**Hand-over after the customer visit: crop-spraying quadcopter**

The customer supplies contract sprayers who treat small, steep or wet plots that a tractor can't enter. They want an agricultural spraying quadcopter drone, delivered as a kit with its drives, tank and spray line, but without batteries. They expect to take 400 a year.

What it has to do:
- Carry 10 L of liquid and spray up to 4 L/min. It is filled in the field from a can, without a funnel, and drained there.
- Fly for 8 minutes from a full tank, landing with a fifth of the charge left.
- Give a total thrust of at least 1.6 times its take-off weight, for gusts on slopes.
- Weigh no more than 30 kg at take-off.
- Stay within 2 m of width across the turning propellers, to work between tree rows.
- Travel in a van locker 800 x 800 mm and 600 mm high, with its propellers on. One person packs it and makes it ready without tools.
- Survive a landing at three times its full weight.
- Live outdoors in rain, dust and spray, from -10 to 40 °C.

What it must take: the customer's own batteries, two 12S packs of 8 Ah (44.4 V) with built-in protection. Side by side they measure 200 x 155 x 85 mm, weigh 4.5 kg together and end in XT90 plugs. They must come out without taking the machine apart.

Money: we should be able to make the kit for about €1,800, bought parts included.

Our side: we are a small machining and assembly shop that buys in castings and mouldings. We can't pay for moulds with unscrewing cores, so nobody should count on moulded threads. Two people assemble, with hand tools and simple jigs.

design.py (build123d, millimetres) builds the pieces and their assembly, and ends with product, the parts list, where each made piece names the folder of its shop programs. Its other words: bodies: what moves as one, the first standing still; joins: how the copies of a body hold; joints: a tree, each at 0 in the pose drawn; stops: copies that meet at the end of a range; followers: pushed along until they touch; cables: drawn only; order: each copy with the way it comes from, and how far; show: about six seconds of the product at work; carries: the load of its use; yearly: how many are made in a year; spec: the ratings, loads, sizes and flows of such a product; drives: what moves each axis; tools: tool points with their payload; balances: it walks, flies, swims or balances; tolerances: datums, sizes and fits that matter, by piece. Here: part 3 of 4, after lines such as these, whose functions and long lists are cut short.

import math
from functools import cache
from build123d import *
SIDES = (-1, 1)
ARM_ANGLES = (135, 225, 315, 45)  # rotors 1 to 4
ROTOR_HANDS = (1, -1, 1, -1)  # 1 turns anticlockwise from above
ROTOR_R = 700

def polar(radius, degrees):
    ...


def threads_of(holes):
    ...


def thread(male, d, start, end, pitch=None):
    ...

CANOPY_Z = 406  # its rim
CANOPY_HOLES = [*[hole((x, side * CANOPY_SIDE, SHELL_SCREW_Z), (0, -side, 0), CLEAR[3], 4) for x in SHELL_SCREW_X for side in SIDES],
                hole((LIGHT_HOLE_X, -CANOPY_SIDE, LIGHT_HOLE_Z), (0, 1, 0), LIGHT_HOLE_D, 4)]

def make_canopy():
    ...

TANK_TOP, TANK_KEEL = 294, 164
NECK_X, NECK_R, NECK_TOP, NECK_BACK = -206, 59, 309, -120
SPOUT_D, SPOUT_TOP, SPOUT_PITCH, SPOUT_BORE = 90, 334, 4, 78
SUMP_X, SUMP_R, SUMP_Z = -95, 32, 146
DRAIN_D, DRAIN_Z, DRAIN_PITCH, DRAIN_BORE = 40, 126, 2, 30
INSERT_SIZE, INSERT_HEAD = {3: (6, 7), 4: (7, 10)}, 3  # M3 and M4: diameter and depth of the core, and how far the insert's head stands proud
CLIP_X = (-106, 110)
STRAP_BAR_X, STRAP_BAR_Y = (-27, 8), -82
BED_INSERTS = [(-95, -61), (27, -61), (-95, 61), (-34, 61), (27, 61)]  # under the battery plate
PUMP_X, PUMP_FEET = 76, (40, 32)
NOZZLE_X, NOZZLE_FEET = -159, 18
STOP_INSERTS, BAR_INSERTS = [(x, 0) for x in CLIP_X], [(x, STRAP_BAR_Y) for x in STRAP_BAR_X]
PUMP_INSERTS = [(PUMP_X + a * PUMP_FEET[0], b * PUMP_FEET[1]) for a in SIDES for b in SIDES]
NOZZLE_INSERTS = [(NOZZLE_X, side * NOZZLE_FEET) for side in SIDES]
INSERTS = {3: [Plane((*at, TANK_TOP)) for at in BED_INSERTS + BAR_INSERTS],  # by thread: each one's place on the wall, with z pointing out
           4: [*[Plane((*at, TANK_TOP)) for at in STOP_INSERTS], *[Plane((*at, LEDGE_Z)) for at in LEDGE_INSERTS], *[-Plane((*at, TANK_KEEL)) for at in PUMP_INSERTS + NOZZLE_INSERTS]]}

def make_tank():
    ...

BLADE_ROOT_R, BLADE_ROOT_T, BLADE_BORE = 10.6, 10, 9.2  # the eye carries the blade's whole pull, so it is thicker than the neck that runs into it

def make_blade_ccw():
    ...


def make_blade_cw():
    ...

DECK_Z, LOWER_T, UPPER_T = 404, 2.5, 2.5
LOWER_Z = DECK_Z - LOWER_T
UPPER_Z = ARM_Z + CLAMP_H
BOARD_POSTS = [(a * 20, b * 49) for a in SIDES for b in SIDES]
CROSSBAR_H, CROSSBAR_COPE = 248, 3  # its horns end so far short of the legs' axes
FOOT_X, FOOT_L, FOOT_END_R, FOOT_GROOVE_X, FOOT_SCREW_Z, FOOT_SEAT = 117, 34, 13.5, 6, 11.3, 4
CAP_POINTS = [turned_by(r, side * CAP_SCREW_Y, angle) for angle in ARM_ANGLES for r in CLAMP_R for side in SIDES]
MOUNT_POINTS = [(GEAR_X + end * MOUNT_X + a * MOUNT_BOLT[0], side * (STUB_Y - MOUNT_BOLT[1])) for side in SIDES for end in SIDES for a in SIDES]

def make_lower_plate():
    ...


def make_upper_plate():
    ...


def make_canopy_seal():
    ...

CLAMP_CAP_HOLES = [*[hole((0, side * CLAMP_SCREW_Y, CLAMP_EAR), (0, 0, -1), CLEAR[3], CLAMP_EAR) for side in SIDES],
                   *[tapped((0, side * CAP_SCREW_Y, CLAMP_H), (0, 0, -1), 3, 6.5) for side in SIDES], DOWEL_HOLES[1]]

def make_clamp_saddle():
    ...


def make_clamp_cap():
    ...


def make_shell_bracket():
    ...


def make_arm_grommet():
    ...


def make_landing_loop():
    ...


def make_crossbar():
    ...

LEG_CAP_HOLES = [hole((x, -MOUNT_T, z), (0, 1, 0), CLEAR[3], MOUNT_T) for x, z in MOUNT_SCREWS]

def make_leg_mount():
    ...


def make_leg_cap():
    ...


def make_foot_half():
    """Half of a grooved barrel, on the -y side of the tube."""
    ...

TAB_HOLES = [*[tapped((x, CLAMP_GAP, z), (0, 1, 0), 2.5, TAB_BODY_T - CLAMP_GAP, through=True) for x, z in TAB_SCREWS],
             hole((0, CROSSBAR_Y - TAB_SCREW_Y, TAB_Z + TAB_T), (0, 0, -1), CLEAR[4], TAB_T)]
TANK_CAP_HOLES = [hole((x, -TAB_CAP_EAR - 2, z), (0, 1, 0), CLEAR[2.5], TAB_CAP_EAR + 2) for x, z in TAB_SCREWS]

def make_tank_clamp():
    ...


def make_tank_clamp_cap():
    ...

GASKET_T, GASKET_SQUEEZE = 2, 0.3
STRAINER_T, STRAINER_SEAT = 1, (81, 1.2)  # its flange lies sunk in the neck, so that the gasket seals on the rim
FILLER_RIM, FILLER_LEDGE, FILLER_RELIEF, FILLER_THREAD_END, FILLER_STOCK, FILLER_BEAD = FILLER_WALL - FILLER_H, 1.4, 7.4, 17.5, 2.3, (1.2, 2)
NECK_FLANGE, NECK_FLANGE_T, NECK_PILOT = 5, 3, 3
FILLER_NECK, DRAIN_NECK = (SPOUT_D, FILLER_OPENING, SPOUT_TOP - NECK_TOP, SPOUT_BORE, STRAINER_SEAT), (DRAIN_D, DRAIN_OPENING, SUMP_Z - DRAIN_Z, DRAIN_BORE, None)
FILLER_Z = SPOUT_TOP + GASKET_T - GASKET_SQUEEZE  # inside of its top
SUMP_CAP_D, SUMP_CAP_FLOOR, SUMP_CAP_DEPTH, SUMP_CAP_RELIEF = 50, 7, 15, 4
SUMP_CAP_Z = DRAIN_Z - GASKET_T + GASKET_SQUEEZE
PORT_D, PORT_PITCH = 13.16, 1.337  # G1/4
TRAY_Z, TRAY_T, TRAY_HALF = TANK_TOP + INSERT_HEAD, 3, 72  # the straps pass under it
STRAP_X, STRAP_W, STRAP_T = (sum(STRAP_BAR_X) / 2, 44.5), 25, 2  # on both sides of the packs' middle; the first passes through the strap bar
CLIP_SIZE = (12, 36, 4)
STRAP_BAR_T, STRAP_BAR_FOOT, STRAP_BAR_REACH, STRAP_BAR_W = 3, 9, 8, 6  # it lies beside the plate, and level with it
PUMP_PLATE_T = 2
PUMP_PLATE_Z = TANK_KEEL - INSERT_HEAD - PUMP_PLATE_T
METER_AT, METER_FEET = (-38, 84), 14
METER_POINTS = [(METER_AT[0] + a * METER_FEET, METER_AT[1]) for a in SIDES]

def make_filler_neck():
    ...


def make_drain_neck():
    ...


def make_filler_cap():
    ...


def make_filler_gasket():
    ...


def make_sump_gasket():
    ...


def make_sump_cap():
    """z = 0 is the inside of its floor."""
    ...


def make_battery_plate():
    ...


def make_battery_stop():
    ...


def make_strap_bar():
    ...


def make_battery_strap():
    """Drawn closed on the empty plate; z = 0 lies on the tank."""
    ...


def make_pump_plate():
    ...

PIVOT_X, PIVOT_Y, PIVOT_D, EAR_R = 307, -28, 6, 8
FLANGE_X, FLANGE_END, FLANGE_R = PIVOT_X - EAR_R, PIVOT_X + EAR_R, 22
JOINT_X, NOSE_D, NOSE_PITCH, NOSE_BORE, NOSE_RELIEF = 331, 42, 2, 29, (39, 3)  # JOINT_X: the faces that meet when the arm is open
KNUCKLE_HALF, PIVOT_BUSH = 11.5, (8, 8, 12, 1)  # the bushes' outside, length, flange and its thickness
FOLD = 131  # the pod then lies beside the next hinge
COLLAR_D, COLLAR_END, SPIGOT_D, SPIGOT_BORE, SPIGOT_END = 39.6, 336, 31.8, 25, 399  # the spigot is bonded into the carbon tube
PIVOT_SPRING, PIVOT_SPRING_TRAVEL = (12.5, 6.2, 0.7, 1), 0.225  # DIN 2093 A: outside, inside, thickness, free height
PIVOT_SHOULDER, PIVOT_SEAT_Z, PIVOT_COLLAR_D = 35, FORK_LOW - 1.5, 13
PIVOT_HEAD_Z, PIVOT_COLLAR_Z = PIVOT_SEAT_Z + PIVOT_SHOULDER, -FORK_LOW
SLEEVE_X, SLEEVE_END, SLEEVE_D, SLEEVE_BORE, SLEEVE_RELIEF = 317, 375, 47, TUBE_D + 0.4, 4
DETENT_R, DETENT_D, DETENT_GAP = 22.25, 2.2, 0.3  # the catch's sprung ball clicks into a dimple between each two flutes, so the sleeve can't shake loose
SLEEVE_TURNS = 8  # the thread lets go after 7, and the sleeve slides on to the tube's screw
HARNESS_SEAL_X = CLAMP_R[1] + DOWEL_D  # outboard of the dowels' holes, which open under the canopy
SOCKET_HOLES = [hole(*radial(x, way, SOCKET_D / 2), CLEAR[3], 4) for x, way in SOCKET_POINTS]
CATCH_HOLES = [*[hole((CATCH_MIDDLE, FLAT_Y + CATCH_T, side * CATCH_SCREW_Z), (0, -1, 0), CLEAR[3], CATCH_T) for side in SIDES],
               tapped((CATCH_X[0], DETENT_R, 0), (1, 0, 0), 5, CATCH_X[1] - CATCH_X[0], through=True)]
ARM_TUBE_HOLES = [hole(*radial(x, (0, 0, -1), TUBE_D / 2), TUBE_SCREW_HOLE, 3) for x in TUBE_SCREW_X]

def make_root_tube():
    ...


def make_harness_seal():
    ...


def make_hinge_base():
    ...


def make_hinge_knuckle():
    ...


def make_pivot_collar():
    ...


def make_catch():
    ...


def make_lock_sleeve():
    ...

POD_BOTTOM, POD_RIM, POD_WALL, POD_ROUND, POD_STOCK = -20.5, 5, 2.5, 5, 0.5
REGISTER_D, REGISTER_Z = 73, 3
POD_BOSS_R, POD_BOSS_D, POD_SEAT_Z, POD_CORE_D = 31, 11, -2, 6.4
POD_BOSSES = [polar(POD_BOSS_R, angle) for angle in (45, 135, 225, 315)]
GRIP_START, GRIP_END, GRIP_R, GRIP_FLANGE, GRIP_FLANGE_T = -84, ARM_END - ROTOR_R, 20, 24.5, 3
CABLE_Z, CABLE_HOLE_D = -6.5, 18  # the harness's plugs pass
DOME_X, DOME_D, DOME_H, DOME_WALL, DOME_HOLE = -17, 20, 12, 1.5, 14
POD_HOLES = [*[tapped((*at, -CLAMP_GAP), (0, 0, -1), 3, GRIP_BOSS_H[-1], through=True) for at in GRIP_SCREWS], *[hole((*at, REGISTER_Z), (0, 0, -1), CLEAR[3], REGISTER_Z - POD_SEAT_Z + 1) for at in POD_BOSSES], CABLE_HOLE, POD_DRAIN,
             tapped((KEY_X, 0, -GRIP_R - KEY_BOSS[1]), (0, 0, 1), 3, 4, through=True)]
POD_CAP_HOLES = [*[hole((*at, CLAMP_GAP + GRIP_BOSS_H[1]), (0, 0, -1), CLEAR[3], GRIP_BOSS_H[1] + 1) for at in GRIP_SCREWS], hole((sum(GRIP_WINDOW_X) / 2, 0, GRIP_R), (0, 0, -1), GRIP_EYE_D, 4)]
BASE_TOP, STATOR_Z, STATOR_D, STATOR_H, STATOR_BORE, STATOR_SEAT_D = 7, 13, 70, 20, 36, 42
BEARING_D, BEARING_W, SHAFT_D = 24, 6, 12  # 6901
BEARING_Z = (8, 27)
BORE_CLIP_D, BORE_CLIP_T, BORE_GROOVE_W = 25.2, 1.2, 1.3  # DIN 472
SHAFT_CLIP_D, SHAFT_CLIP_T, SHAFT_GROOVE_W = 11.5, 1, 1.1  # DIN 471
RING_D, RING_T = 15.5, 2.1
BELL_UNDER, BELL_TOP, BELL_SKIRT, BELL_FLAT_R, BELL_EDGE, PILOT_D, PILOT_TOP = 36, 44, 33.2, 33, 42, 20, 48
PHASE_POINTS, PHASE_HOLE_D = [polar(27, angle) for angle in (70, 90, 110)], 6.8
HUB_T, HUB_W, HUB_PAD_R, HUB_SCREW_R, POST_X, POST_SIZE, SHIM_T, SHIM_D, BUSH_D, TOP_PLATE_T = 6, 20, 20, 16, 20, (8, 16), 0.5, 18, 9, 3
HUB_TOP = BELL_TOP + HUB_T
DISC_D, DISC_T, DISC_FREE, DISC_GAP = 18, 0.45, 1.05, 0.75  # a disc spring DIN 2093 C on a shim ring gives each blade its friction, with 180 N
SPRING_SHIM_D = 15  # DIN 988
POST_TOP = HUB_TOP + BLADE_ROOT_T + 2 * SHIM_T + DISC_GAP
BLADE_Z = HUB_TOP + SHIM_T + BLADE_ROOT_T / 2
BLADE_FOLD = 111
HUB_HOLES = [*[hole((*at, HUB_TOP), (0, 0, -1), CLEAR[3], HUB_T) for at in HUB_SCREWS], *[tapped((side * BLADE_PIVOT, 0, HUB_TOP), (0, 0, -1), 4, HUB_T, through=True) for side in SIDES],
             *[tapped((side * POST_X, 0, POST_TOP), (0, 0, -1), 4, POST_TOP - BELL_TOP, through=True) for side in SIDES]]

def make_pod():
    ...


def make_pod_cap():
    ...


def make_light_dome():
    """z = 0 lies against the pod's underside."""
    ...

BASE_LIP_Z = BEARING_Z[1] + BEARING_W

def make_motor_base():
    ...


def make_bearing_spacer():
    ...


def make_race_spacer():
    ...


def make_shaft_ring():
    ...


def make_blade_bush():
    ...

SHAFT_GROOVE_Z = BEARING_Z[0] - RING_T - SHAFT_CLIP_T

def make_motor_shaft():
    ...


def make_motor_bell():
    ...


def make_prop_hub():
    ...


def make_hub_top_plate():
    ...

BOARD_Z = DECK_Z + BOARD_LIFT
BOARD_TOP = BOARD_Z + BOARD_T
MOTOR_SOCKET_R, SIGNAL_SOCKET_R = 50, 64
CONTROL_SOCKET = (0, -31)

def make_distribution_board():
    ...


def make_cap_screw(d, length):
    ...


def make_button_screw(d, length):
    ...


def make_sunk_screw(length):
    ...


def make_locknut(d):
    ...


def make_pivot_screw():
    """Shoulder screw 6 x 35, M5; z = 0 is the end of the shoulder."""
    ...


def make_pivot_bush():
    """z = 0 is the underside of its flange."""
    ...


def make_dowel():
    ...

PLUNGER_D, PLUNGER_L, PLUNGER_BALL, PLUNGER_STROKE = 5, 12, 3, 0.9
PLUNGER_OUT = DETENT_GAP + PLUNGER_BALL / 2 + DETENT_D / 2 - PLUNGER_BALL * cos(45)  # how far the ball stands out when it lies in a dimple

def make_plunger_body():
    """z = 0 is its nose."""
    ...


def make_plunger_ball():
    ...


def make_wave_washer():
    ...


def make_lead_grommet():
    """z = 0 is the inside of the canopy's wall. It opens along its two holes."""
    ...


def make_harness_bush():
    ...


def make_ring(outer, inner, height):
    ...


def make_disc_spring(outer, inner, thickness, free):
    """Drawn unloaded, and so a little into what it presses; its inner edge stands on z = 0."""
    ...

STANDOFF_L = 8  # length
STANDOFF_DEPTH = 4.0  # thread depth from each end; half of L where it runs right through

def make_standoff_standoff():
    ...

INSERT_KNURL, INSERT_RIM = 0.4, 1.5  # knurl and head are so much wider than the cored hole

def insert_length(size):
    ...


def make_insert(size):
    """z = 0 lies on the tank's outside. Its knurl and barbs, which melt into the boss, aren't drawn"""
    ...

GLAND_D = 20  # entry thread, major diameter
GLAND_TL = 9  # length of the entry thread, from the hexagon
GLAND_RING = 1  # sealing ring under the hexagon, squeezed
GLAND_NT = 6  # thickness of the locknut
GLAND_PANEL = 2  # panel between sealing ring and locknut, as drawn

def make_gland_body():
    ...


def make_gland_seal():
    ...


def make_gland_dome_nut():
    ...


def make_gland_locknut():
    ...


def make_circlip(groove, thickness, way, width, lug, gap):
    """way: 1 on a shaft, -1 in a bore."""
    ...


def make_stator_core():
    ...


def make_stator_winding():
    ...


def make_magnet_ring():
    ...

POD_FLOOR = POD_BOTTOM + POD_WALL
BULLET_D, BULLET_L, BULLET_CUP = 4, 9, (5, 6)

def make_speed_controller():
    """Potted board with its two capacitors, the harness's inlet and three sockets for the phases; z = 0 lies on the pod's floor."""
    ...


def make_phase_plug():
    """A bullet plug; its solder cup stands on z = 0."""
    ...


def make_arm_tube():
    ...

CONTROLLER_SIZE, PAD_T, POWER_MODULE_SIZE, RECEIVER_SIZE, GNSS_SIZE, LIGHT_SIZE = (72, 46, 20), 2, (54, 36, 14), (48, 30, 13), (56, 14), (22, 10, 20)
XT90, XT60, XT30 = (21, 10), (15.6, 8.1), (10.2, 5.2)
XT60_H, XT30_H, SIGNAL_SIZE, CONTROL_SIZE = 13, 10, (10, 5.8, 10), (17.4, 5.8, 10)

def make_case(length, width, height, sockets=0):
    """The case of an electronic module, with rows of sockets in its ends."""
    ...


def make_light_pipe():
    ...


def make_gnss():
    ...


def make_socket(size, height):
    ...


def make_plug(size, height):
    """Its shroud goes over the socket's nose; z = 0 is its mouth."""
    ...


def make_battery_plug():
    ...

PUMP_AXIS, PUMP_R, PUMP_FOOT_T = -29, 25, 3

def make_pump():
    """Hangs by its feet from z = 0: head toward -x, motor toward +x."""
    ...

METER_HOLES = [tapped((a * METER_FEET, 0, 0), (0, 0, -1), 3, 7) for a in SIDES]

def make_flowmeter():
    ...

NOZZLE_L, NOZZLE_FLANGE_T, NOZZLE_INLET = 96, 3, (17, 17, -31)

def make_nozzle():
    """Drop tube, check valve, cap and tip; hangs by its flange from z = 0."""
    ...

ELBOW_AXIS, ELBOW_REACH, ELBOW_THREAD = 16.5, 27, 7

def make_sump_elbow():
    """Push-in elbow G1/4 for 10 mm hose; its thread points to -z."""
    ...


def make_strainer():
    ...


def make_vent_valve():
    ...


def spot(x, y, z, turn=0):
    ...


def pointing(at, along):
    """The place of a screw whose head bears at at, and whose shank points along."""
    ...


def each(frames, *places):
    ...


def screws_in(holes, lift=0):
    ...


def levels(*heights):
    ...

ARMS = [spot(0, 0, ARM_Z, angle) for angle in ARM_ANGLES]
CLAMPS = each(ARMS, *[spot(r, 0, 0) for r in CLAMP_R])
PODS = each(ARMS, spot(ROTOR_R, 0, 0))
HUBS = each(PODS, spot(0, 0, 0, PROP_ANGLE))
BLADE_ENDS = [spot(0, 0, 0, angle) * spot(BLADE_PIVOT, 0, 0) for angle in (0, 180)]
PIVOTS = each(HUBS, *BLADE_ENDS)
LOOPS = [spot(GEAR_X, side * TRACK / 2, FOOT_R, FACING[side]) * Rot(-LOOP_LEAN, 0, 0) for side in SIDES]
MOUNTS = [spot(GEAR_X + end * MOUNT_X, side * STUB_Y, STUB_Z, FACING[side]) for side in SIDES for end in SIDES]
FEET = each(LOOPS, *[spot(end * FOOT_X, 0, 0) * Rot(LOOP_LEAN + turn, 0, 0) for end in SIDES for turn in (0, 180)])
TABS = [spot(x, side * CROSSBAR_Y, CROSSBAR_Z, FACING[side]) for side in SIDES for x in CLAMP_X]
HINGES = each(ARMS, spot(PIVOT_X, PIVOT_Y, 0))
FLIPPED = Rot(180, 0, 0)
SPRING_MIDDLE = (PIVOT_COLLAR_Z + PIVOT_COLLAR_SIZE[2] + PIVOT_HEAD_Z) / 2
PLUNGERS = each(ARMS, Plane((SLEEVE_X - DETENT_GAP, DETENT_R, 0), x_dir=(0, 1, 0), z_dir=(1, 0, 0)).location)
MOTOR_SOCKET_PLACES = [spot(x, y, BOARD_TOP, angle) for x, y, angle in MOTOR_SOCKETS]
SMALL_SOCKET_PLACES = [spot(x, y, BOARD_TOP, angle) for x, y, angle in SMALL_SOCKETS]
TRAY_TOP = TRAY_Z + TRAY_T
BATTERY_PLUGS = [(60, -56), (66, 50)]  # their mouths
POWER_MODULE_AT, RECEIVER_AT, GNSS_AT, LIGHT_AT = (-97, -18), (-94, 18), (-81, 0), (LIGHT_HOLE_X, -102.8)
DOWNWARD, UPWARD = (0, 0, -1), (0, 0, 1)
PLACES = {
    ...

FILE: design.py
    "Clamp screw": each(CLAMPS, *screws_in(CLAMP_CAP_HOLES[:2])),
    "Deck screw": [pointing((*at, UPPER_Z + UPPER_T), DOWNWARD) for at in CAP_POINTS],
    "Canopy screw": each(levels(CANOPY_Z), *screws_in(CANOPY_HOLES[:4], 0.12)),
    "Standoff": [spot(*at, DECK_Z) for at in BOARD_POSTS],
    "Standoff screw": [pointing((*at, LOWER_Z), UPWARD) for at in BOARD_POSTS],
    "Board screw": [pointing((*at, BOARD_TOP), DOWNWARD) for at in BOARD_POSTS],
    "Distribution board": levels(BOARD_Z),
    "Motor socket": MOTOR_SOCKET_PLACES,
    "Motor plug": each(MOTOR_SOCKET_PLACES, *levels(XT60_H / 2)),
    "Small socket": SMALL_SOCKET_PLACES,
    "Small plug": each(SMALL_SOCKET_PLACES, *levels(XT30_H / 2)),
    "Throttle connector": [spot(*polar(SIGNAL_SOCKET_R, angle), BOARD_TOP, angle + 90) for angle in ARM_ANGLES],
    "Control connector": [spot(*CONTROL_SOCKET, BOARD_TOP)],
    "Controller pad": levels(BOARD_TOP),
    "Flight controller": levels(BOARD_TOP + PAD_T),
    "Power module": [spot(*POWER_MODULE_AT, DECK_Z)],
    "Receiver": [spot(*RECEIVER_AT, DECK_Z)],
    "Satellite receiver": [spot(*GNSS_AT, UPPER_Z + UPPER_T)],
    "Status light": [spot(*LIGHT_AT, DECK_Z)],
    "Battery plug": [Plane((x, y, TRAY_TOP + XT90[1] / 2), x_dir=(0, side, 0), z_dir=(1, 0, 0)).location for side, (x, y) in zip(SIDES, BATTERY_PLUGS)],
    "Leg mount": MOUNTS,
    "Leg cap": MOUNTS,
    "Mount screw": [pointing((*at, DECK_Z), DOWNWARD) for at in MOUNT_POINTS],
    "Leg screw": each(MOUNTS, *screws_in(LEG_CAP_HOLES)),
    "Landing loop": LOOPS,
    "Crossbar": each(LOOPS, *levels(CROSSBAR_H)),
    "Foot half": FEET,
    "Foot screw": each(FEET, pointing((0, -FOOT_SEAT, FOOT_SCREW_Z), (0, 1, 0))),
    "Foot nut": each(FEET, Plane((0, FOOT_SEAT, FOOT_SCREW_Z), x_dir=(1, 0, 0), z_dir=(0, 1, 0)).location),
    "Tank": levels(0),
    "Filler neck": [spot(NECK_X, 0, NECK_TOP)],
    "Drain neck": [spot(SUMP_X, 0, SUMP_Z) * Rot(180, 0, 0)],
    "Tank insert": [place.location for place in INSERTS[4]],
    "Tray insert": [place.location for place in INSERTS[3]],
    "Tank clamp": TABS,
    "Tank clamp cap": TABS,
    "Tank clamp screw": each(TABS, *screws_in(TANK_CAP_HOLES)),
    "Tab screw": each(TABS, *screws_in(TAB_HOLES[-1:])),
    "Strainer": [spot(NECK_X, 0, SPOUT_TOP - STRAINER_SEAT[1])],
    "Filler gasket": [spot(NECK_X, 0, FILLER_Z - GASKET_T)],
    "Filler cap": [spot(NECK_X, 0, FILLER_Z)],
    "Vent valve": [spot(NECK_X, 0, FILLER_Z)],
    "Sump gasket": [spot(SUMP_X, 0, SUMP_CAP_Z)],
    "Sump cap": [spot(SUMP_X, 0, SUMP_CAP_Z)],
    "Sump elbow": [spot(SUMP_X, 0, SUMP_CAP_Z - SUMP_CAP_FLOOR) * Rot(180, 0, 0)],
    "Pump plate": levels(PUMP_PLATE_Z),
    "Pump": [spot(PUMP_X, 0, PUMP_PLATE_Z)],
    "Pump screw": [pointing((*at, PUMP_PLATE_Z - PUMP_FOOT_T), UPWARD) for at in PUMP_INSERTS],
    "Flowmeter": [spot(*METER_AT, PUMP_PLATE_Z)],
    "Flowmeter screw": [pointing((*at, PUMP_PLATE_Z + PUMP_PLATE_T), DOWNWARD) for at in METER_POINTS],
    "Nozzle": [spot(NOZZLE_X, 0, TANK_KEEL - INSERT_HEAD)],
    "Nozzle screw": [pointing((*at, TANK_KEEL - INSERT_HEAD - NOZZLE_FLANGE_T), UPWARD) for at in NOZZLE_INSERTS],
    "Battery plate": levels(TRAY_Z),
    "Battery stop": [spot(x, 0, TRAY_TOP) for x in CLIP_X],
    "Strap bar": [spot(sum(STRAP_BAR_X) / 2, STRAP_BAR_Y, TRAY_Z)],
    "Battery strap": [spot(x, 0, TANK_TOP) for x in STRAP_X],
    "Tray screw": [pointing((*at, TRAY_TOP + CLIP_SIZE[2]), DOWNWARD) for at in STOP_INSERTS],
    "Bed screw": [pointing((*at, TRAY_TOP), DOWNWARD) for at in BED_INSERTS],
    "Bar screw": [pointing((*at, TRAY_Z + STRAP_BAR_T), DOWNWARD) for at in BAR_INSERTS],
    "Root tube": ARMS,
    "Harness seal": each(ARMS, Plane.YZ.offset(HARNESS_SEAL_X).location),
    "Hinge base": ARMS,
    "Socket screw": each(ARMS, *screws_in(SOCKET_HOLES[:-1])),
    "Clocking screw": each(ARMS, *screws_in(SOCKET_HOLES[-1:])),
    "Catch": ARMS,
    "Catch screw": each(ARMS, *screws_in(CATCH_HOLES[:2])),
    "Plunger body": PLUNGERS,
    "Plunger ball": PLUNGERS,
    "Pivot screw": each(HINGES, *levels(PIVOT_SEAT_Z)),
    "Pivot bush": each(HINGES, *[turn * spot(0, 0, KNUCKLE_HALF) for turn in (Location(), FLIPPED)]),
    "Pivot collar": each(HINGES, *levels(PIVOT_COLLAR_Z)),
    "Pivot spring": each(HINGES, *[spot(0, 0, SPRING_MIDDLE) * turn * spot(0, 0, -PIVOT_SPRING[3] - k * PIVOT_SPRING[2]) for turn, k in ((Location(), 1), (Location(), 0), (FLIPPED, 0), (FLIPPED, 1))]),
    "Hinge knuckle": ARMS,
    "Lock sleeve": ARMS,
    "Arm tube": ARMS,
    "Tube screw": each(ARMS, *screws_in(ARM_TUBE_HOLES[:1]), spot(ROTOR_R, 0, 0) * screws_in(POD_HOLES[-1:])[0]),
    "Pod": PODS,
    "Pod cap": PODS,
    "Pod screw": each(PODS, *screws_in(POD_CAP_HOLES[:4])),
    "Light dome": each(PODS, spot(DOME_X, 0, POD_BOTTOM)),
    "Speed controller": each(PODS, *levels(POD_FLOOR)),
    "Harness bush": each(PODS, Plane.YZ.shift_origin((0, 0, CABLE_Z)).offset(GRIP_END).location),
    "Motor base": PODS,
    "Phase lead bush": each(PODS, *[spot(*at, REGISTER_Z) for at in PHASE_POINTS]),
    "Phase plug": each(PODS, *[spot(*at, REGISTER_Z) for at in PHASE_POINTS]),
    "Motor screw": each(PODS, *[pointing((*at, POD_SEAT_Z), UPWARD) for at in POD_BOSSES]),
    "Stator core": each(PODS, *levels(STATOR_Z)),
    "Stator winding": each(PODS, *levels(STATOR_Z)),
    "Bearing outer ring": each(PODS, *levels(*BEARING_Z)),
    "Bearing inner ring": each(PODS, *levels(*BEARING_Z)),
    "Bearing spacer": each(PODS, *levels(BEARING_Z[0] + BEARING_W)),
    "Race spacer": each(PODS, *levels(BEARING_Z[0] + BEARING_W)),
    "Bore circlip": each(PODS, *levels(BEARING_Z[0] - BORE_CLIP_T)),
    "Motor shaft": PODS,
    "Shaft ring": each(PODS, *levels(BEARING_Z[0] - RING_T, BELL_UNDER - RING_T)),
    "Wave washer": each(PODS, *levels(BASE_LIP_Z)),
    "Shaft circlip": each(PODS, *levels(SHAFT_GROOVE_Z)),
    "Motor bell": HUBS,
    "Magnet ring": PODS,
    "Propeller hub": HUBS,
    "Hub screw": each(HUBS, *screws_in(HUB_HOLES[:4])),
    "Hub top plate": each(HUBS, *levels(POST_TOP)),
    "Post screw": each(HUBS, *screws_in(HUB_HOLES[-2:], TOP_PLATE_T)),
    "Blade screw": each(PIVOTS, *levels(POST_TOP + TOP_PLATE_T)),
    "Blade bush": each(PIVOTS, *levels(HUB_TOP)),
    "Blade washer": each(PIVOTS, *levels(HUB_TOP)),
    "Spring shim": each(PIVOTS, *levels(BLADE_Z + BLADE_ROOT_T / 2)),
    "Blade spring": each(PIVOTS, *levels(POST_TOP - (DISC_GAP + DISC_FREE) / 2)),
    "Blade CCW": each([hub for hub, hand in zip(HUBS, ROTOR_HANDS) if hand > 0], *each(BLADE_ENDS, *levels(BLADE_Z))),
    "Blade CW": each([hub for hub, hand in zip(HUBS, ROTOR_HANDS) if hand < 0], *each(BLADE_ENDS, *levels(BLADE_Z))),
}

if __name__ == "__main__":
    assembly = Compound(children=[
        *[at * make_lower_plate() for at in PLACES["Lower plate"]],  # Lower plate
        *[at * make_upper_plate() for at in PLACES["Upper plate"]],  # Upper plate
        *[at * make_canopy_seal() for at in PLACES["Canopy seal"]],  # Canopy seal
        *[at * make_canopy() for at in PLACES["Canopy"]],  # Canopy
        *[at * make_clamp_saddle() for at in PLACES["Clamp saddle"]],  # Clamp saddle
        *[at * make_clamp_cap() for at in PLACES["Clamp cap"]],  # Clamp cap
        *[at * make_dowel() for at in PLACES["Clamp dowel"]],  # Clamp dowel
        *[at * make_shell_bracket() for at in PLACES["Shell bracket"]],  # Shell bracket
        *[at * make_arm_grommet() for at in PLACES["Arm grommet"]],  # Arm grommet
        *[at * make_lead_grommet() for at in PLACES["Lead grommet"]],  # Lead grommet
        *[at * make_gland_body() for at in PLACES["Gland body"]],  # Gland body
        *[at * make_gland_seal() for at in PLACES["Gland seal"]],  # Gland seal
        *[at * make_gland_dome_nut() for at in PLACES["Gland dome nut"]],  # Gland dome nut
        *[at * make_gland_locknut() for at in PLACES["Gland locknut"]],  # Gland locknut
        *[at * make_light_pipe() for at in PLACES["Light pipe"]],  # Light pipe
        *[at * make_sunk_screw(10) for at in PLACES["Plate screw"]],  # Plate screw
        *[at * make_cap_screw(3, 20) for at in PLACES["Clamp screw"]],  # Clamp screw
        *[at * make_sunk_screw(8) for at in PLACES["Deck screw"]],  # Deck screw
        *[at * make_button_screw(3, 8) for at in PLACES["Canopy screw"]],  # Canopy screw
        *[at * make_standoff_standoff() for at in PLACES["Standoff"]],  # Standoff
        *[at * make_sunk_screw(6) for at in PLACES["Standoff screw"]],  # Standoff screw
        *[at * make_button_screw(3, 6) for at in PLACES["Board screw"]],  # Board screw
        *[at * make_distribution_board() for at in PLACES["Distribution board"]],  # Distribution board
        *[at * make_socket(XT60, XT60_H) for at in PLACES["Motor socket"]],  # Motor socket
        *[at * make_plug(XT60, XT60_H) for at in PLACES["Motor plug"]],  # Motor plug
        *[at * make_socket(XT30, XT30_H) for at in PLACES["Small socket"]],  # Small socket
        *[at * make_plug(XT30, XT30_H) for at in PLACES["Small plug"]],  # Small plug
        *[at * make_case(*SIGNAL_SIZE) for at in PLACES["Throttle connector"]],  # Throttle connector
        *[at * make_case(*CONTROL_SIZE) for at in PLACES["Control connector"]],  # Control connector
        *[at * make_case(CONTROLLER_SIZE[0] - 6, CONTROLLER_SIZE[1] - 6, PAD_T) for at in PLACES["Controller pad"]],  # Controller pad
        *[at * make_case(*CONTROLLER_SIZE, 34) for at in PLACES["Flight controller"]],  # Flight controller
        *[at * make_case(*POWER_MODULE_SIZE) for at in PLACES["Power module"]],  # Power module
        *[at * make_case(*RECEIVER_SIZE) for at in PLACES["Receiver"]],  # Receiver
        *[at * make_gnss() for at in PLACES["Satellite receiver"]],  # Satellite receiver
        *[at * make_case(*LIGHT_SIZE) for at in PLACES["Status light"]],  # Status light
        *[at * make_battery_plug() for at in PLACES["Battery plug"]],  # Battery plug
        *[at * make_leg_mount() for at in PLACES["Leg mount"]],  # Leg mount
        *[at * make_leg_cap() for at in PLACES["Leg cap"]],  # Leg cap
        *[at * make_button_screw(4, 10) for at in PLACES["Mount screw"]],  # Mount screw
        *[at * make_cap_screw(3, 20) for at in PLACES["Leg screw"]],  # Leg screw
        *[at * make_landing_loop() for at in PLACES["Landing loop"]],  # Landing loop
        *[at * make_crossbar() for at in PLACES["Crossbar"]],  # Crossbar
        *[at * make_foot_half() for at in PLACES["Foot half"]],  # Foot half
        *[at * make_cap_screw(3, 12) for at in PLACES["Foot screw"]],  # Foot screw

        *[at * make_locknut(3) for at in PLACES["Foot nut"]],  # Foot nut
        *[at * make_tank() for at in PLACES["Tank"]],  # Tank
        *[at * make_filler_neck() for at in PLACES["Filler neck"]],  # Filler neck
        *[at * make_drain_neck() for at in PLACES["Drain neck"]],  # Drain neck
        *[at * make_insert(4) for at in PLACES["Tank insert"]],  # Tank insert
        *[at * make_insert(3) for at in PLACES["Tray insert"]],  # Tray insert
        *[at * make_tank_clamp() for at in PLACES["Tank clamp"]],  # Tank clamp
        *[at * make_tank_clamp_cap() for at in PLACES["Tank clamp cap"]],  # Tank clamp cap
        *[at * make_cap_screw(2.5, 16) for at in PLACES["Tank clamp screw"]],  # Tank clamp screw
        *[at * make_button_screw(4, 12) for at in PLACES["Tab screw"]],  # Tab screw
        *[at * make_strainer() for at in PLACES["Strainer"]],  # Strainer
        *[at * make_filler_gasket() for at in PLACES["Filler gasket"]],  # Filler gasket
        *[at * make_filler_cap() for at in PLACES["Filler cap"]],  # Filler cap
        *[at * make_vent_valve() for at in PLACES["Vent valve"]],  # Vent valve
        *[at * make_sump_gasket() for at in PLACES["Sump gasket"]],  # Sump gasket
        *[at * make_sump_cap() for at in PLACES["Sump cap"]],  # Sump cap
        *[at * make_sump_elbow() for at in PLACES["Sump elbow"]],  # Sump elbow
        *[at * make_pump_plate() for at in PLACES["Pump plate"]],  # Pump plate
        *[at * make_pump() for at in PLACES["Pump"]],  # Pump
        *[at * make_button_screw(4, 12) for at in PLACES["Pump screw"]],  # Pump screw
        *[at * make_flowmeter() for at in PLACES["Flowmeter"]],  # Flowmeter
        *[at * make_button_screw(3, 8) for at in PLACES["Flowmeter screw"]],  # Flowmeter screw
        *[at * make_nozzle() for at in PLACES["Nozzle"]],  # Nozzle
        *[at * make_button_screw(4, 12) for at in PLACES["Nozzle screw"]],  # Nozzle screw
        *[at * make_battery_plate() for at in PLACES["Battery plate"]],  # Battery plate
        *[at * make_battery_stop() for at in PLACES["Battery stop"]],  # Battery stop
        *[at * make_strap_bar() for at in PLACES["Strap bar"]],  # Strap bar
        *[at * make_battery_strap() for at in PLACES["Battery strap"]],  # Battery strap
        *[at * make_button_screw(4, 16) for at in PLACES["Tray screw"]],  # Tray screw
        *[at * make_sunk_screw(10) for at in PLACES["Bed screw"]],  # Bed screw
        *[at * make_button_screw(3, 10) for at in PLACES["Bar screw"]],  # Bar screw
        *[at * make_root_tube() for at in PLACES["Root tube"]],  # Root tube
        *[at * make_hinge_base() for at in PLACES["Hinge base"]],  # Hinge base
        *[at * make_harness_seal() for at in PLACES["Harness seal"]],  # Harness seal
        *[at * make_button_screw(3, 5) for at in PLACES["Socket screw"]],  # Socket screw
        *[at * make_cap_screw(3, 5) for at in PLACES["Clocking screw"]],  # Clocking screw
        *[at * make_catch() for at in PLACES["Catch"]],  # Catch
        *[at * make_button_screw(3, 14) for at in PLACES["Catch screw"]],  # Catch screw
        *[at * make_plunger_body() for at in PLACES["Plunger body"]],  # Plunger body
        *[at * make_plunger_ball() for at in PLACES["Plunger ball"]],  # Plunger ball
        *[at * make_pivot_screw() for at in PLACES["Pivot screw"]],  # Pivot screw
        *[at * make_pivot_bush() for at in PLACES["Pivot bush"]],  # Pivot bush
        *[at * make_pivot_collar() for at in PLACES["Pivot collar"]],  # Pivot collar
        *[at * make_disc_spring(*PIVOT_SPRING) for at in PLACES["Pivot spring"]],  # Pivot spring
        *[at * make_hinge_knuckle() for at in PLACES["Hinge knuckle"]],  # Hinge knuckle
        *[at * make_lock_sleeve() for at in PLACES["Lock sleeve"]],  # Lock sleeve
        *[at * make_arm_tube() for at in PLACES["Arm tube"]],  # Arm tube
        *[at * make_button_screw(3, 5) for at in PLACES["Tube screw"]],  # Tube screw
        *[at * make_pod() for at in PLACES["Pod"]],  # Pod
        *[at * make_pod_cap() for at in PLACES["Pod cap"]],  # Pod cap
        *[at * make_cap_screw(3, 12) for at in PLACES["Pod screw"]],  # Pod screw
        *[at * make_light_dome() for at in PLACES["Light dome"]],  # Light dome
        *[at * make_speed_controller() for at in PLACES["Speed controller"]],  # Speed controller
        *[at * make_harness_bush() for at in PLACES["Harness bush"]],  # Harness bush
        *[at * make_motor_base() for at in PLACES["Motor base"]],  # Motor base
        *[at * make_ring(PHASE_HOLE_D + 0.2, BULLET_CUP[0], 6) for at in PLACES["Phase lead bush"]],  # Phase lead bush
        *[at * make_phase_plug() for at in PLACES["Phase plug"]],  # Phase plug
        *[at * make_cap_screw(3, 10) for at in PLACES["Motor screw"]],  # Motor screw
        *[at * make_stator_core() for at in PLACES["Stator core"]],  # Stator core
        *[at * make_stator_winding() for at in PLACES["Stator winding"]],  # Stator winding
        *[at * make_ring(BEARING_D, 16.3, BEARING_W) for at in PLACES["Bearing outer ring"]],  # Bearing outer ring
        *[at * make_ring(15.8, SHAFT_D, BEARING_W) for at in PLACES["Bearing inner ring"]],  # Bearing inner ring
        *[at * make_bearing_spacer() for at in PLACES["Bearing spacer"]],  # Bearing spacer
        *[at * make_race_spacer() for at in PLACES["Race spacer"]],  # Race spacer
        *[at * make_circlip(BORE_CLIP_D, BORE_CLIP_T, -1, 2.2, 4.2, 26) for at in PLACES["Bore circlip"]],  # Bore circlip
        *[at * make_motor_shaft() for at in PLACES["Motor shaft"]],  # Motor shaft
        *[at * make_shaft_ring() for at in PLACES["Shaft ring"]],  # Shaft ring
        *[at * make_wave_washer() for at in PLACES["Wave washer"]],  # Wave washer
        *[at * make_circlip(SHAFT_CLIP_D, SHAFT_CLIP_T, 1, 1.7, 3.2, 28) for at in PLACES["Shaft circlip"]],  # Shaft circlip
        *[at * make_motor_bell() for at in PLACES["Motor bell"]],  # Motor bell
        *[at * make_magnet_ring() for at in PLACES["Magnet ring"]],  # Magnet ring
        *[at * make_prop_hub() for at in PLACES["Propeller hub"]],  # Propeller hub
        *[at * make_cap_screw(3, 12) for at in PLACES["Hub screw"]],  # Hub screw
        *[at * make_hub_top_plate() for at in PLACES["Hub top plate"]],  # Hub top plate
        *[at * make_cap_screw(4, 12) for at in PLACES["Post screw"]],  # Post screw
        *[at * make_button_screw(4, 20) for at in PLACES["Blade screw"]],  # Blade screw
        *[at * make_blade_bush() for at in PLACES["Blade bush"]],  # Blade bush
        *[at * make_ring(SHIM_D, BLADE_BORE, SHIM_T) for at in PLACES["Blade washer"]],  # Blade washer
        *[at * make_ring(SPRING_SHIM_D, BUSH_D + 0.1, SHIM_T) for at in PLACES["Spring shim"]],  # Spring shim
        *[at * make_disc_spring(DISC_D, BLADE_BORE, DISC_T, DISC_FREE) for at in PLACES["Blade spring"]],  # Blade spring
        *[at * make_blade_ccw() for at in PLACES["Blade CCW"]],  # Blade CCW
        *[at * make_blade_cw() for at in PLACES["Blade CW"]],  # Blade CW
    ])


# ======================================================================== The product
ALUMINIUM, ANODISED, LAMINATE, CARBON, RUBBER = "aluminium 6061-T6", "black anodised", "phenolic laminate", "#232426 plastic", "black rubber"
MOTOR = "frameless brushless outrunner motor 7020, 125 KV, 36 slots, 42 poles, 3 N m"
GLAND = "cable gland M20 x 1.5, cable 7 to 13 mm, nylon, IP68"
PLUNGER = "ball plunger M5 x 12, slot, stainless, 6 to 12 N"


def made(folder, material, finish, **more):
    return {"folder": folder, "material": material, "finish": finish, **more}


def bought(name, material, finish, grams, **more):
    return {"bought": name, "material": material, "finish": finish, "grams": grams, **more}


def screw(name, finish="stainless steel"):
    return {"bought": name, "material": "stainless steel 304", "finish": finish}


def heat_set(size, grams):
    name = f"headed heat-set insert M{size}, knurled and barbed, {INSERT_SIZE[size][0] + INSERT_KNURL} x {insert_length(size)} under a {INSERT_HEAD} mm head, brass"
    return bought(name, "brass", "brass", grams, threads=[thread(False, size, (0, 0, INSERT_HEAD), (0, 0, -insert_length(size)))])


# Screws in tapped metal are set with medium thread lock, except next to the canopy, which it would craze; the feet have nylon-insert nuts.
PIECES = {
    "Lower plate": made("lower_plate", ALUMINIUM, ANODISED),
    "Upper plate": made("upper_plate", ALUMINIUM, ANODISED),
    "Canopy seal": made("canopy_seal", "foam", "black foam"),
    "Canopy": made("canopy", "ASA", "#f0061e plastic"),
    "Clamp saddle": made("clamp_saddle", ALUMINIUM, ANODISED),
    "Clamp cap": made("clamp_cap", ALUMINIUM, ANODISED),
    "Clamp dowel": screw("ISO2338 4x8"),
    "Shell bracket": made("shell_bracket", ALUMINIUM, "aluminium"),
    "Arm grommet": made("arm_grommet", "rubber EPDM", RUBBER),
    "Lead grommet": bought("split rubber grommet for a 25 mm hole and a 2 mm panel, two holes for 6.3 mm cable", "rubber", RUBBER, 4.2, flexible=True),
    "Gland body": bought(GLAND, "pa6", "black plastic", 6.5, threads=[thread(True, GLAND_D, (0, 0, GLAND_RING), (0, 0, GLAND_RING - GLAND_TL), 1.5)]),
    "Gland seal": bought(GLAND, "rubber", RUBBER, 2.1),
    "Gland dome nut": bought(GLAND, "pa6", "black plastic", 4.2),
    "Gland locknut": bought(GLAND, "pa6", "black plastic", 2, threads=[thread(False, GLAND_D, (0, 0, -GLAND_PANEL), (0, 0, -GLAND_PANEL - GLAND_NT), 1.5)]),
    "Light pipe": bought("light pipe for a 5 mm hole, 6 long", "PC", "clear", 0.1),
    "Plate screw": screw("ISO10642 M3x10"),
    "Clamp screw": screw("ISO4762 M3x20"),
    "Deck screw": screw("ISO10642 M3x8"),
    "Canopy screw": screw("ISO7380 M3x8"),
    "Standoff": bought("hexagon standoff M3 x 8, female-female, 5.5 across flats, brass", "brass", "brass", 1.41, threads=[thread(False, 3, (0, 0, z), (0, 0, STANDOFF_DEPTH)) for z in (0, STANDOFF_L)]),
    "Standoff screw": screw("ISO10642 M3x6"),
    "Board screw": screw("ISO7380 M3x6"),
    "Distribution board": made("distribution_board", "FR4", "black plastic"),
    "Motor socket": bought("XT60 board socket, upright, 60 A", "PA6", "yellow plastic", 3.5),
    "Motor plug": bought("XT60 cable plug, 60 A", "PA6", "yellow plastic", 3.5),
    "Small socket": bought("XT30 board socket, upright, 15 A", "PA6", "yellow plastic", 1),
    "Small plug": bought("XT30 cable plug, 15 A", "PA6", "yellow plastic", 1),
    "Throttle connector": bought("JST XH connector, 3 pins, header with its plug", "PA6", "white plastic", 0.6),
    "Control connector": bought("JST XH connector, 6 pins, header with its plug", "PA6", "white plastic", 1),
    "Controller pad": bought("self-adhesive damping pad 66 x 40 x 2", "foam", "grey foam", 2),
    "Flight controller": bought("crop-spraying flight controller with gyroscopes, accelerometers and barometer, 5 V 3 W", "aluminium", "black paint", 87),
    "Power module": bought("power module, 11 to 60 V in, 5 V 3 A out, with voltage sensing", "aluminium", "black paint", 41),
    "Receiver": bought("radio receiver 2.4 GHz, S.Bus, 5 V 0.5 W", "ABS", "black plastic", 20),
    "Satellite receiver": bought("satellite receiver with compass, on a 24 mm stand, CAN, 5 V 0.5 W", "ABS", "black plastic", 48),
    "Status light": bought("status light module, 5 V 0.5 W", "PC", "black plastic", 10),
    "Battery plug": bought("XT90 anti-spark battery plug, 90 A, 120 A peak", "PA6", "#f6b91c plastic", 14),
    "Leg mount": made("leg_mount", ALUMINIUM, ANODISED),
    "Leg cap": made("leg_cap", ALUMINIUM, ANODISED),
    "Mount screw": screw("ISO7380 M4x10"),
    "Leg screw": screw("ISO4762 M3x20"),
    "Landing loop": made("landing_loop", ALUMINIUM, "#111816 paint"),
    "Crossbar": made("crossbar", ALUMINIUM, "#111816 paint"),
    "Foot half": made("foot_half", "rubber EPDM", RUBBER),
    "Foot screw": screw("ISO4762 M3x12"),
    "Foot nut": screw("ISO10511 M3"),
    "Tank": made("tank", "HDPE", "white plastic"),
    "Filler neck": made("filler_neck", "HDPE", "white plastic", threads=[thread(True, SPOUT_D, (0, 0, FILLER_NECK[2]), (0, 0, NECK_FLANGE_T + SPOUT_PITCH), SPOUT_PITCH)]),
    "Drain neck": made("drain_neck", "HDPE", "white plastic", threads=[thread(True, DRAIN_D, (0, 0, DRAIN_NECK[2]), (0, 0, NECK_FLANGE_T + DRAIN_PITCH), DRAIN_PITCH)]),
    "Tank insert": heat_set(4, 3.1),
    "Tray insert": heat_set(3, 2),
    "Tank clamp": made("tank_clamp", ALUMINIUM, ANODISED),
    "Tank clamp cap": made("tank_clamp_cap", ALUMINIUM, ANODISED),
    "Tank clamp screw": screw("ISO4762 M2.5x16"),
    "Tab screw": screw("ISO7380 M4x12"),
    "Strainer": bought("filler strainer basket 80 mm, 50 mesh", "PP", "white plastic", 14),
    "Filler gasket": made("filler_gasket", "rubber EPDM", RUBBER),
    "Filler cap": made("filler_cap", "PP", "black plastic", threads=[thread(False, SPOUT_D, (0, 0, -FILLER_RELIEF), (0, 0, -FILLER_THREAD_END), SPOUT_PITCH)]),
    "Vent valve": bought("duckbill vent valve for a 6 mm hole", "rubber EPDM", "black rubber", 0.4),
    "Sump gasket": made("sump_gasket", "rubber EPDM", RUBBER),
    "Sump cap": made("sump_cap", "acetal (POM)", "white plastic", threads=[thread(False, DRAIN_D, (0, 0, SUMP_CAP_RELIEF), (0, 0, SUMP_CAP_DEPTH), DRAIN_PITCH), thread(False, PORT_D, (0, 0, 0), (0, 0, -SUMP_CAP_FLOOR), PORT_PITCH)]),
    "Sump elbow": bought("push-in elbow G1/4, 10 mm hose, 10 bar", "PBT", "black plastic", 22, threads=[thread(True, PORT_D, (0, 0, 0), (0, 0, -ELBOW_THREAD), PORT_PITCH)]),
    "Pump plate": made("pump_plate", "aluminium 5052-H32", "aluminium"),
    "Pump": bought("brushless diaphragm pump with its driver, 48 V 60 W, 5 L/min, 3.5 bar, IP67, push-in ports for 10 mm hose", "PA6-GF30", "black plastic", 390),
    "Pump screw": screw("ISO7380 M4x12"),
    "Flowmeter": bought("turbine flowmeter 0.3 to 6 L/min, 5 V, push-in ports for 10 mm hose", "acetal (POM)", "white plastic", 35, threads=threads_of(METER_HOLES)),
    "Flowmeter screw": screw("ISO7380 M3x8"),
    "Nozzle": bought("pressure nozzle on a drop tube, with anti-drip check valve, push-in port for 10 mm hose", "acetal (POM)", "black plastic", 42),
    "Nozzle screw": screw("ISO7380 M4x12"),
    "Battery plate": made("battery_plate", LAMINATE, CARBON),
    "Battery stop": made("battery_stop", ALUMINIUM, ANODISED),
    "Strap bar": made("strap_bar", ALUMINIUM, ANODISED),
    "Battery strap": bought("hook-and-loop battery strap 25 x 600, with buckle", "PA6", "black plastic", 15),
    "Tray screw": screw("ISO7380 M4x16"),
    "Bed screw": screw("ISO10642 M3x10", "blackened steel"),
    "Bar screw": screw("ISO7380 M3x10"),
    "Root tube": made("root_tube", ALUMINIUM, ANODISED),
    "Hinge base": made("hinge_base", ALUMINIUM, ANODISED, threads=[thread(True, NOSE_D, (FLANGE_END + NOSE_RELIEF[1], 0, 0), (JOINT_X, 0, 0), NOSE_PITCH)]),
    "Harness seal": made("harness_seal", "rubber EPDM", RUBBER),
    "Socket screw": screw("ISO7380 M3x5"),
    "Clocking screw": screw("ISO4762 M3x5", "blackened steel"),
    "Catch": made("catch", ALUMINIUM, ANODISED),
    "Catch screw": screw("ISO7380 M3x14"),
    "Plunger body": bought(PLUNGER, "stainless steel 304", "stainless steel", 1.4, threads=[thread(True, PLUNGER_D, (0, 0, -PLUNGER_L), (0, 0, 0))]),
    "Plunger ball": bought(PLUNGER, "stainless steel 420", "stainless steel", 0.11),
    "Pivot screw": bought("shoulder screw 6 x 35, M5, ISO 7379, stainless", "stainless steel 304", "stainless steel", 11.7, threads=[thread(True, 5, (0, 0, 0), (0, 0, -9.5))]),
    "Pivot bush": bought("flanged plain bush 6 x 8 x 8, flange 12, plastic", "filled pa6 with solid lubricant", "dark grey plastic", 0.35),
    "Pivot collar": made("pivot_collar", "stainless steel 303", "stainless steel"),
    "Pivot spring": bought("disc spring DIN 2093 A, 12.5 x 6.2 x 0.7, 660 N, stainless", "stainless spring steel", "stainless steel", 0.51, flexible=True),
    "Hinge knuckle": made("hinge_knuckle", ALUMINIUM, ANODISED),
    "Lock sleeve": made("lock_sleeve", ALUMINIUM, ANODISED, threads=[thread(False, NOSE_D, (SLEEVE_X, 0, 0), (COLLAR_END - SLEEVE_RELIEF, 0, 0), NOSE_PITCH)]),
    "Arm tube": bought("roll-wrapped carbon fibre tube 35 x 32, cut to 324, with two holes in line", "carbon fibre", "#2c2d30 plastic", 78),
    "Tube screw": screw("ISO7380 M3x5"),
    "Pod": made("pod", "aluminium A380", "black paint"),
    "Pod cap": made("pod_cap", "aluminium A380", "black paint"),
    "Pod screw": screw("ISO4762 M3x12"),
    "Light dome": made("light_dome", "PC", "clear"),
    "Speed controller": bought("potted sensorless speed controller with navigation light and 4 mm phase sockets, 12S, 60 A, 80 A peak, battery current limit 55 A", "epoxy", "dark green plastic", 85),
    "Harness bush": bought("silicone tube 9.5 x 18.5, cut to 6 and slit", "silicone", "black rubber", 1.4),
    "Motor base": made("motor_base", ALUMINIUM, ANODISED),
    "Phase lead bush": bought("silicone tube 5 x 7, cut to 6", "silicone", "black rubber", 0.13),
    "Phase plug": bought("bullet plug 4 mm, gold-plated, 60 A, 100 A peak", "brass", "gold", 1.2),
    "Motor screw": screw("ISO4762 M3x10"),
    "Stator core": bought(MOTOR, "electrical steel", "dark grey steel", 262),
    "Stator winding": bought(MOTOR, "copper", "copper", 135),
    "Bearing outer ring": {"bought": "BEARING 6901"},
    "Bearing inner ring": {"bought": "BEARING 6901"},
    "Bearing spacer": made("bearing_spacer", ALUMINIUM, "aluminium"),
    "Race spacer": made("race_spacer", ALUMINIUM, "aluminium"),
    "Bore circlip": bought("bore circlip DIN 472 24 x 1.2, groove 25.2 x 1.3, stainless", "stainless spring steel", "stainless steel", 1.5),
    "Motor shaft": made("motor_shaft", "stainless steel 303", "stainless steel"),
    "Shaft ring": made("shaft_ring", "stainless steel 303", "stainless steel"),
    "Wave washer": bought("wave spring washer 15.6 x 12.8 x 0.2, 20 N, stainless", "stainless spring steel", "stainless steel", 0.1, flexible=True),
    "Shaft circlip": bought("shaft circlip DIN 471 12 x 1, groove 11.5 x 1.1, stainless", "stainless spring steel", "stainless steel", 0.5),
    "Motor bell": made("motor_bell", ALUMINIUM, ANODISED),
    "Magnet ring": bought(MOTOR, "steel", "black paint", 132),
    "Propeller hub": made("propeller_hub", ALUMINIUM, ANODISED),
    "Hub screw": screw("ISO4762 M3x12"),
    "Hub top plate": made("hub_top_plate", ALUMINIUM, ANODISED),
    "Post screw": screw("ISO4762 M4x12"),
    "Blade screw": screw("ISO7380 M4x20", "blackened steel"),
    "Blade bush": made("blade_bush", "stainless steel 303", "stainless steel"),
    "Blade washer": bought("ptfe washer 9.2 x 18 x 0.5", "ptfe", "black plastic", 0.21),
    "Spring shim": bought("shim ring 9 x 15 x 0.5, stainless, DIN 988", "stainless steel 304", "stainless steel", 0.45),
    "Blade spring": bought("disc spring DIN 2093 C, 18 x 9.2 x 0.45, 214 N, stainless", "stainless spring steel", "stainless steel", 0.67, flexible=True),
    "Blade CCW": made("blade_ccw", "PA6-GF30", "#2b2b2d plastic"),
    "Blade CW": made("blade_cw", "PA6-GF30", "#2b2b2d plastic"),
}


def copies(*names):
    return [f"{name}-{k + 1}" for name in names for k in range(len(PLACES[name]))]


def share(k, count, *names):
    """The copies of these pieces that belong to the k-th of count like units."""
    return [copy for name in names for n in [len(PLACES[name]) // count] for copy in copies(name)[k * n:(k + 1) * n]]


def point(frame, x, y, z):
    return [round(v, 3) for v in (frame * Location((x, y, z))).position]


def way(frame, x, y, z):
    return [round(v, 5) for v in (frame * Location((x, y, z))).position - frame.position]


def put(names, source, travel, **more):
    return {"put": names, "from": list(source), "travel": travel, **more}


def group(name, *steps):
    return {"group": name, "steps": list(steps)}


ON_ARM = ("Hinge knuckle", "Pivot bush", "Arm tube", "Tube screw", "Pod", "Pod cap", "Pod screw", "Light dome", "Speed controller", "Motor base", "Motor screw", "Stator core", "Stator winding",
          "Bearing outer ring", "Bearing spacer", "Bore circlip", "Harness bush", "Phase lead bush", "Phase plug")
ON_ROTOR = ("Motor bell", "Magnet ring", "Motor shaft", "Shaft ring", "Wave washer", "Shaft circlip", "Bearing inner ring", "Race spacer", "Propeller hub", "Hub screw", "Hub top plate", "Post screw", "Blade screw",
            "Blade bush", "Blade washer", "Spring shim", "Blade spring")
ABOVE, BELOW = UPWARD, DOWNWARD
bodies = {"frame": ["Lower plate-1"], "filler": copies("Filler cap", "Filler gasket", "Vent valve")}
joints = [{"name": "filler cap", "type": "screw", "on": "frame", "moves": "filler", "at": [NECK_X, 0, FILLER_Z], "axis": [0, 0, 1], "pitch": SPOUT_PITCH,
           "range": [0, 360 * 5], "comes_out": True}]  # the thread lets go after about 4 turns, and the cap is lifted the rest
# At 4,500 rpm a propeller lifts 112 N and takes 3.9 N m: 1.8 times the take-off weight. That asks 51 A and 38.7 V of its motor, and a 12S battery still gives 40 V under this load.
# It hovers at 3,350 rpm and 2.2 N m. The peak of 6 N m, 79 A in the phases, only speeds the rotor up from below 2,900 rpm.
THRUST = 112
stops, drives, followers, arm_steps, prop_steps, cables = [], [], [], [], [], []
joins = [
    *[[copy, "Lower plate-1", "glue"] for copy in copies("Canopy seal", "Power module", "Receiver", "Status light")],  # adhesive pads
    *[[copy, "Distribution board-1", "solder"] for copy in copies("Motor socket", "Small socket", "Throttle connector", "Control connector")],
    *[[plug, socket, "press"] for plug, socket in zip(copies("Motor plug", "Small plug"), copies("Motor socket", "Small socket"))],  # plugs hold by their sprung contacts
    ["Controller pad-1", "Distribution board-1", "glue"], ["Flight controller-1", "Controller pad-1", "glue"], ["Satellite receiver-1", "Upper plate-1", "glue"],
    *[[copy, "Battery plate-1", "rests"] for copy in copies("Battery plug", "Battery strap")],
    *[[bar, loop, "weld"] for bar, loop in zip(copies("Crossbar"), copies("Landing loop"))],  # TIG
    *[[copy, f"Landing loop-{k + 1}", "clamp"] for k in (0, 1) for copy in share(k, 2, "Leg cap", "Foot half")],
    *[[copy, f"Crossbar-{k + 1}", "clamp"] for k in (0, 1) for copy in share(k, 2, "Tank clamp cap")],
    *[[copy, "Tank-1", "press"] for copy in copies("Tank insert", "Tray insert")],  # pressed in hot
    ["Light pipe-1", "Canopy-1", "glue"], *[[copy, "Canopy-1", "snap"] for copy in copies("Lead grommet")],
    ["Filler neck-1", "Tank-1", "weld"], ["Drain neck-1", "Tank-1", "weld"],  # spin-welded
    ["Strainer-1", "Filler neck-1", "rests"], ["Filler gasket-1", "Filler cap-1", "press"], ["Vent valve-1", "Filler cap-1", "snap"],
]

for k, (arm, pod, hub, hand) in enumerate(zip(ARMS, PODS, HUBS, ROTOR_HANDS)):
    n, outward, inward, left, right = k + 1, way(arm, 1, 0, 0), way(arm, -1, 0, 0), way(arm, 0, 1, 0), way(arm, 0, -1, 0)
    mine = lambda *names: share(k, 4, *names)
    blades = share(k // 2, 2, "Blade CCW" if hand > 0 else "Blade CW")
    outer, inner, rings, shims = mine("Bearing outer ring"), mine("Bearing inner ring"), mine("Shaft ring"), mine("Spring shim")
    bushes, dowels, caps, keys = mine("Pivot bush"), mine("Clamp dowel"), mine("Clamp cap"), mine("Tube screw")
    bodies |= {f"arm {n}": mine(*ON_ARM), f"sleeve {n}": mine("Lock sleeve"), f"ball {n}": mine("Plunger ball"), f"rotor {n}": mine(*ON_ROTOR)}
    joints += [
        {"name": f"fold {n}", "type": "hinge", "on": "frame", "moves": f"arm {n}", "at": point(arm, PIVOT_X, PIVOT_Y, 0), "axis": [0, 0, -1], "range": [0, FOLD],
         "after": {f"lock {n}": 360 * SLEEVE_TURNS}, "holds_by": [f"Pivot collar-{n}", bushes[0]]},
        {"name": f"lock {n}", "type": "screw", "on": f"arm {n}", "moves": f"sleeve {n}", "at": point(arm, SLEEVE_X, 0, 0), "axis": outward, "pitch": NOSE_PITCH,
         "range": [0, 360 * SLEEVE_TURNS], "holds_by": [f"Plunger ball-{n}", f"Lock sleeve-{n}"]},
        {"name": f"detent {n}", "type": "slide", "on": "frame", "moves": f"ball {n}", "at": point(arm, SLEEVE_X - DETENT_GAP, DETENT_R, 0), "axis": inward,
         "range": [round(PLUNGER_OUT - PLUNGER_STROKE, 2), round(PLUNGER_OUT, 2)]},
        {"name": f"rotor {n}", "type": "hinge", "on": f"arm {n}", "moves": f"rotor {n}", "at": point(pod, 0, 0, STATOR_Z + STATOR_H / 2), "axis": [0, 0, hand]},
    ]
    stops += [*[{"joint": f"fold {n}", "at": at, "between": [f"Hinge knuckle-{n}", f"Hinge base-{n}"]} for at in (0, FOLD)],
              {"joint": f"lock {n}", "at": 0, "between": [f"Lock sleeve-{n}", f"Hinge knuckle-{n}"]}, {"joint": f"lock {n}", "at": 360 * SLEEVE_TURNS, "between": [f"Lock sleeve-{n}", keys[0]]}]
    followers.append({"joint": f"detent {n}", "between": [f"Plunger ball-{n}", f"Lock sleeve-{n}"], "toward": -1})
    drives.append({"joint": f"rotor {n}", "by": [f"Stator core-{n}", f"Magnet ring-{n}"], "rated": 3, "peak": 6, "speed": 4500 * 6, "brake": False})
    for b, (blade, end) in enumerate(zip(blades, BLADE_ENDS)):
        name = f"blade {n}{'ab'[b]}"
        bodies[name] = [blade]
        joints.append({"name": name, "type": "hinge", "on": f"rotor {n}", "moves": name, "at": point(hub * end, 0, 0, BLADE_Z), "axis": [0, 0, 1 - 2 * b],
                       "range": [-BLADE_FOLD, BLADE_FOLD], "holds_by": [shims[b], blade]})  # the disc spring presses them together
    joins += [
        *[[cap, f"Root tube-{n}", "clamp"] for cap in caps], [dowels[0], mine("Clamp saddle")[1], "press"], [dowels[1], caps[1], "press"],
        [f"Arm grommet-{n}", f"Root tube-{n}", "press"], [f"Harness seal-{n}", f"Root tube-{n}", "press"], *[[copy, f"Hinge knuckle-{n}", "press"] for copy in bushes],
        [f"Root tube-{n}", f"Hinge base-{n}", "glue"], [f"Arm tube-{n}", f"Hinge knuckle-{n}", "glue"], [f"Pod cap-{n}", f"Arm tube-{n}", "clamp"],
        [f"Light dome-{n}", f"Pod-{n}", "glue"], [f"Speed controller-{n}", f"Pod-{n}", "glue"], [f"Stator core-{n}", f"Motor base-{n}", "glue"],  # these two with a glue that conducts heat
        [f"Magnet ring-{n}", f"Motor bell-{n}", "press"],  # with retaining compound
        [f"Motor shaft-{n}", f"Motor bell-{n}", "press"], *[[copy, f"Motor base-{n}", "press"] for copy in outer],
        *[[copy, f"Motor base-{n}", "press"] for copy in mine("Phase lead bush")], *[[*pair, "press"] for pair in zip(mine("Phase plug"), mine("Phase lead bush"))],
        [f"Harness bush-{n}", f"Pod-{n}", "press"], [f"Bore circlip-{n}", f"Motor base-{n}", "snap"], [f"Shaft circlip-{n}", f"Motor shaft-{n}", "snap"],
    ]
    sockets = mine("Socket screw")
    arm_steps += [
        group(f"bell {n}", {"put": mine("Motor bell")}, put(mine("Motor shaft"), ABOVE, 50), put(mine("Magnet ring"), BELOW, 40), put(rings[1:], BELOW, 40), put(mine("Wave washer"), BELOW, 40)),
        group(f"motor {n}", {"put": mine("Motor base")}, put([outer[1], inner[1]], BELOW, 40), put(mine("Bearing spacer"), BELOW, 30), put(mine("Race spacer"), BELOW, 30), put([outer[0], inner[0]], BELOW, 20),
              put(mine("Bore circlip", "Phase lead bush"), BELOW, 10), put(mine("Phase plug"), ABOVE, 25), put(mine("Stator core", "Stator winding"), ABOVE, 30), put([f"@bell {n}"], ABOVE, 40),
              put(rings[:1], BELOW, 10), put(mine("Shaft circlip"), BELOW, 10), put(mine("Speed controller"), BELOW, 15)),
        group(f"drive {n}", {"put": mine("Pod")}, put(mine("Light dome"), BELOW, 10), put([f"@motor {n}"], ABOVE, 30), put(mine("Motor screw"), BELOW, 35), put(mine("Harness bush"), inward, 55)),
        group(f"knuckle {n}", {"put": mine("Hinge knuckle")}, put(bushes[:1], ABOVE, 15), put(bushes[1:], BELOW, 15), put(mine("Arm tube"), outward, 70)),
        group(f"catch {n}", {"put": mine("Catch")}, put(mine("Plunger body", "Plunger ball"), inward, 20)),
        group(f"arm {n}", {"put": mine("Root tube")}, put(mine("Arm grommet"), inward, 75), put(mine("Hinge base"), outward, 55),
              put([*sockets[0::3], *mine("Clocking screw")], ABOVE, 12), put(sockets[1::3], left, 12), put(sockets[2::3], right, 12),
              put([f"@knuckle {n}"], outward, 40), put(mine("Pivot collar"), ABOVE, 15), *[put([disc], ABOVE, 10) for disc in mine("Pivot spring")], put(mine("Pivot screw"), ABOVE, 55),
              put([f"@catch {n}"], left, 15), put(mine("Catch screw"), left, 20), put(mine("Lock sleeve"), outward, 350), put([f"@drive {n}"], outward, 50), put(keys, BELOW, 12),
              put(mine("Pod cap"), ABOVE, 25), put(mine("Pod screw"), ABOVE, 20), put(mine("Harness seal"), inward, 65)),
        group(f"outer cap {n}", {"put": caps[1:]}, put(dowels[1:], ABOVE, 12)),
        put(dowels[:1], ABOVE, 30), put([f"@arm {n}"], ABOVE, 60), put(caps[:1], ABOVE, 30), put([f"@outer cap {n}"], ABOVE, 30), put(mine("Clamp screw"), ABOVE, 35),
    ]
    prop_steps += [
        group(f"propeller {n}", {"put": mine("Propeller hub")}, put(mine("Blade bush"), ABOVE, 10), put(mine("Blade washer"), ABOVE, 10), put(blades, ABOVE, 20), put(shims, ABOVE, 10),
              put(mine("Blade spring"), ABOVE, 10), put(mine("Hub top plate"), ABOVE, 10), put(mine("Post screw", "Blade screw"), ABOVE, 20)),
        put([f"@propeller {n}"], ABOVE, 20), put(mine("Hub screw"), ABOVE, 25),
    ]

inserts, gear_steps = copies("Tank insert"), []
for k, side in enumerate(SIDES):
    mine, out = lambda *names: share(k, 2, *names), (0, side, 0)
    behind = (0, -side, 0)
    gear_steps += [
        group(f"loop {k + 1}", {"put": mine("Landing loop")}, {"put": mine("Crossbar"), "path": [way(LOOPS[k], 0, 0, -40), way(LOOPS[k], 0, -30, 0)]}),
        put([f"@loop {k + 1}"], out, 60), put(mine("Leg cap"), out, 30), put(mine("Leg screw"), out, 25),
        *([put(["@tank"], (0, 1, 0), 400)] if k == 0 else []),
        put(mine("Tank clamp cap"), out, 20), put(mine("Tank clamp screw"), out, 20),
        put(mine("Foot half")[0::2], out, 20), put(mine("Foot half")[1::2], behind, 20),
        put(mine("Foot screw")[0::2], out, 25), put(mine("Foot screw")[1::2], behind, 25), put(mine("Foot nut")[0::2], behind, 15), put(mine("Foot nut")[1::2], out, 15),
    ]
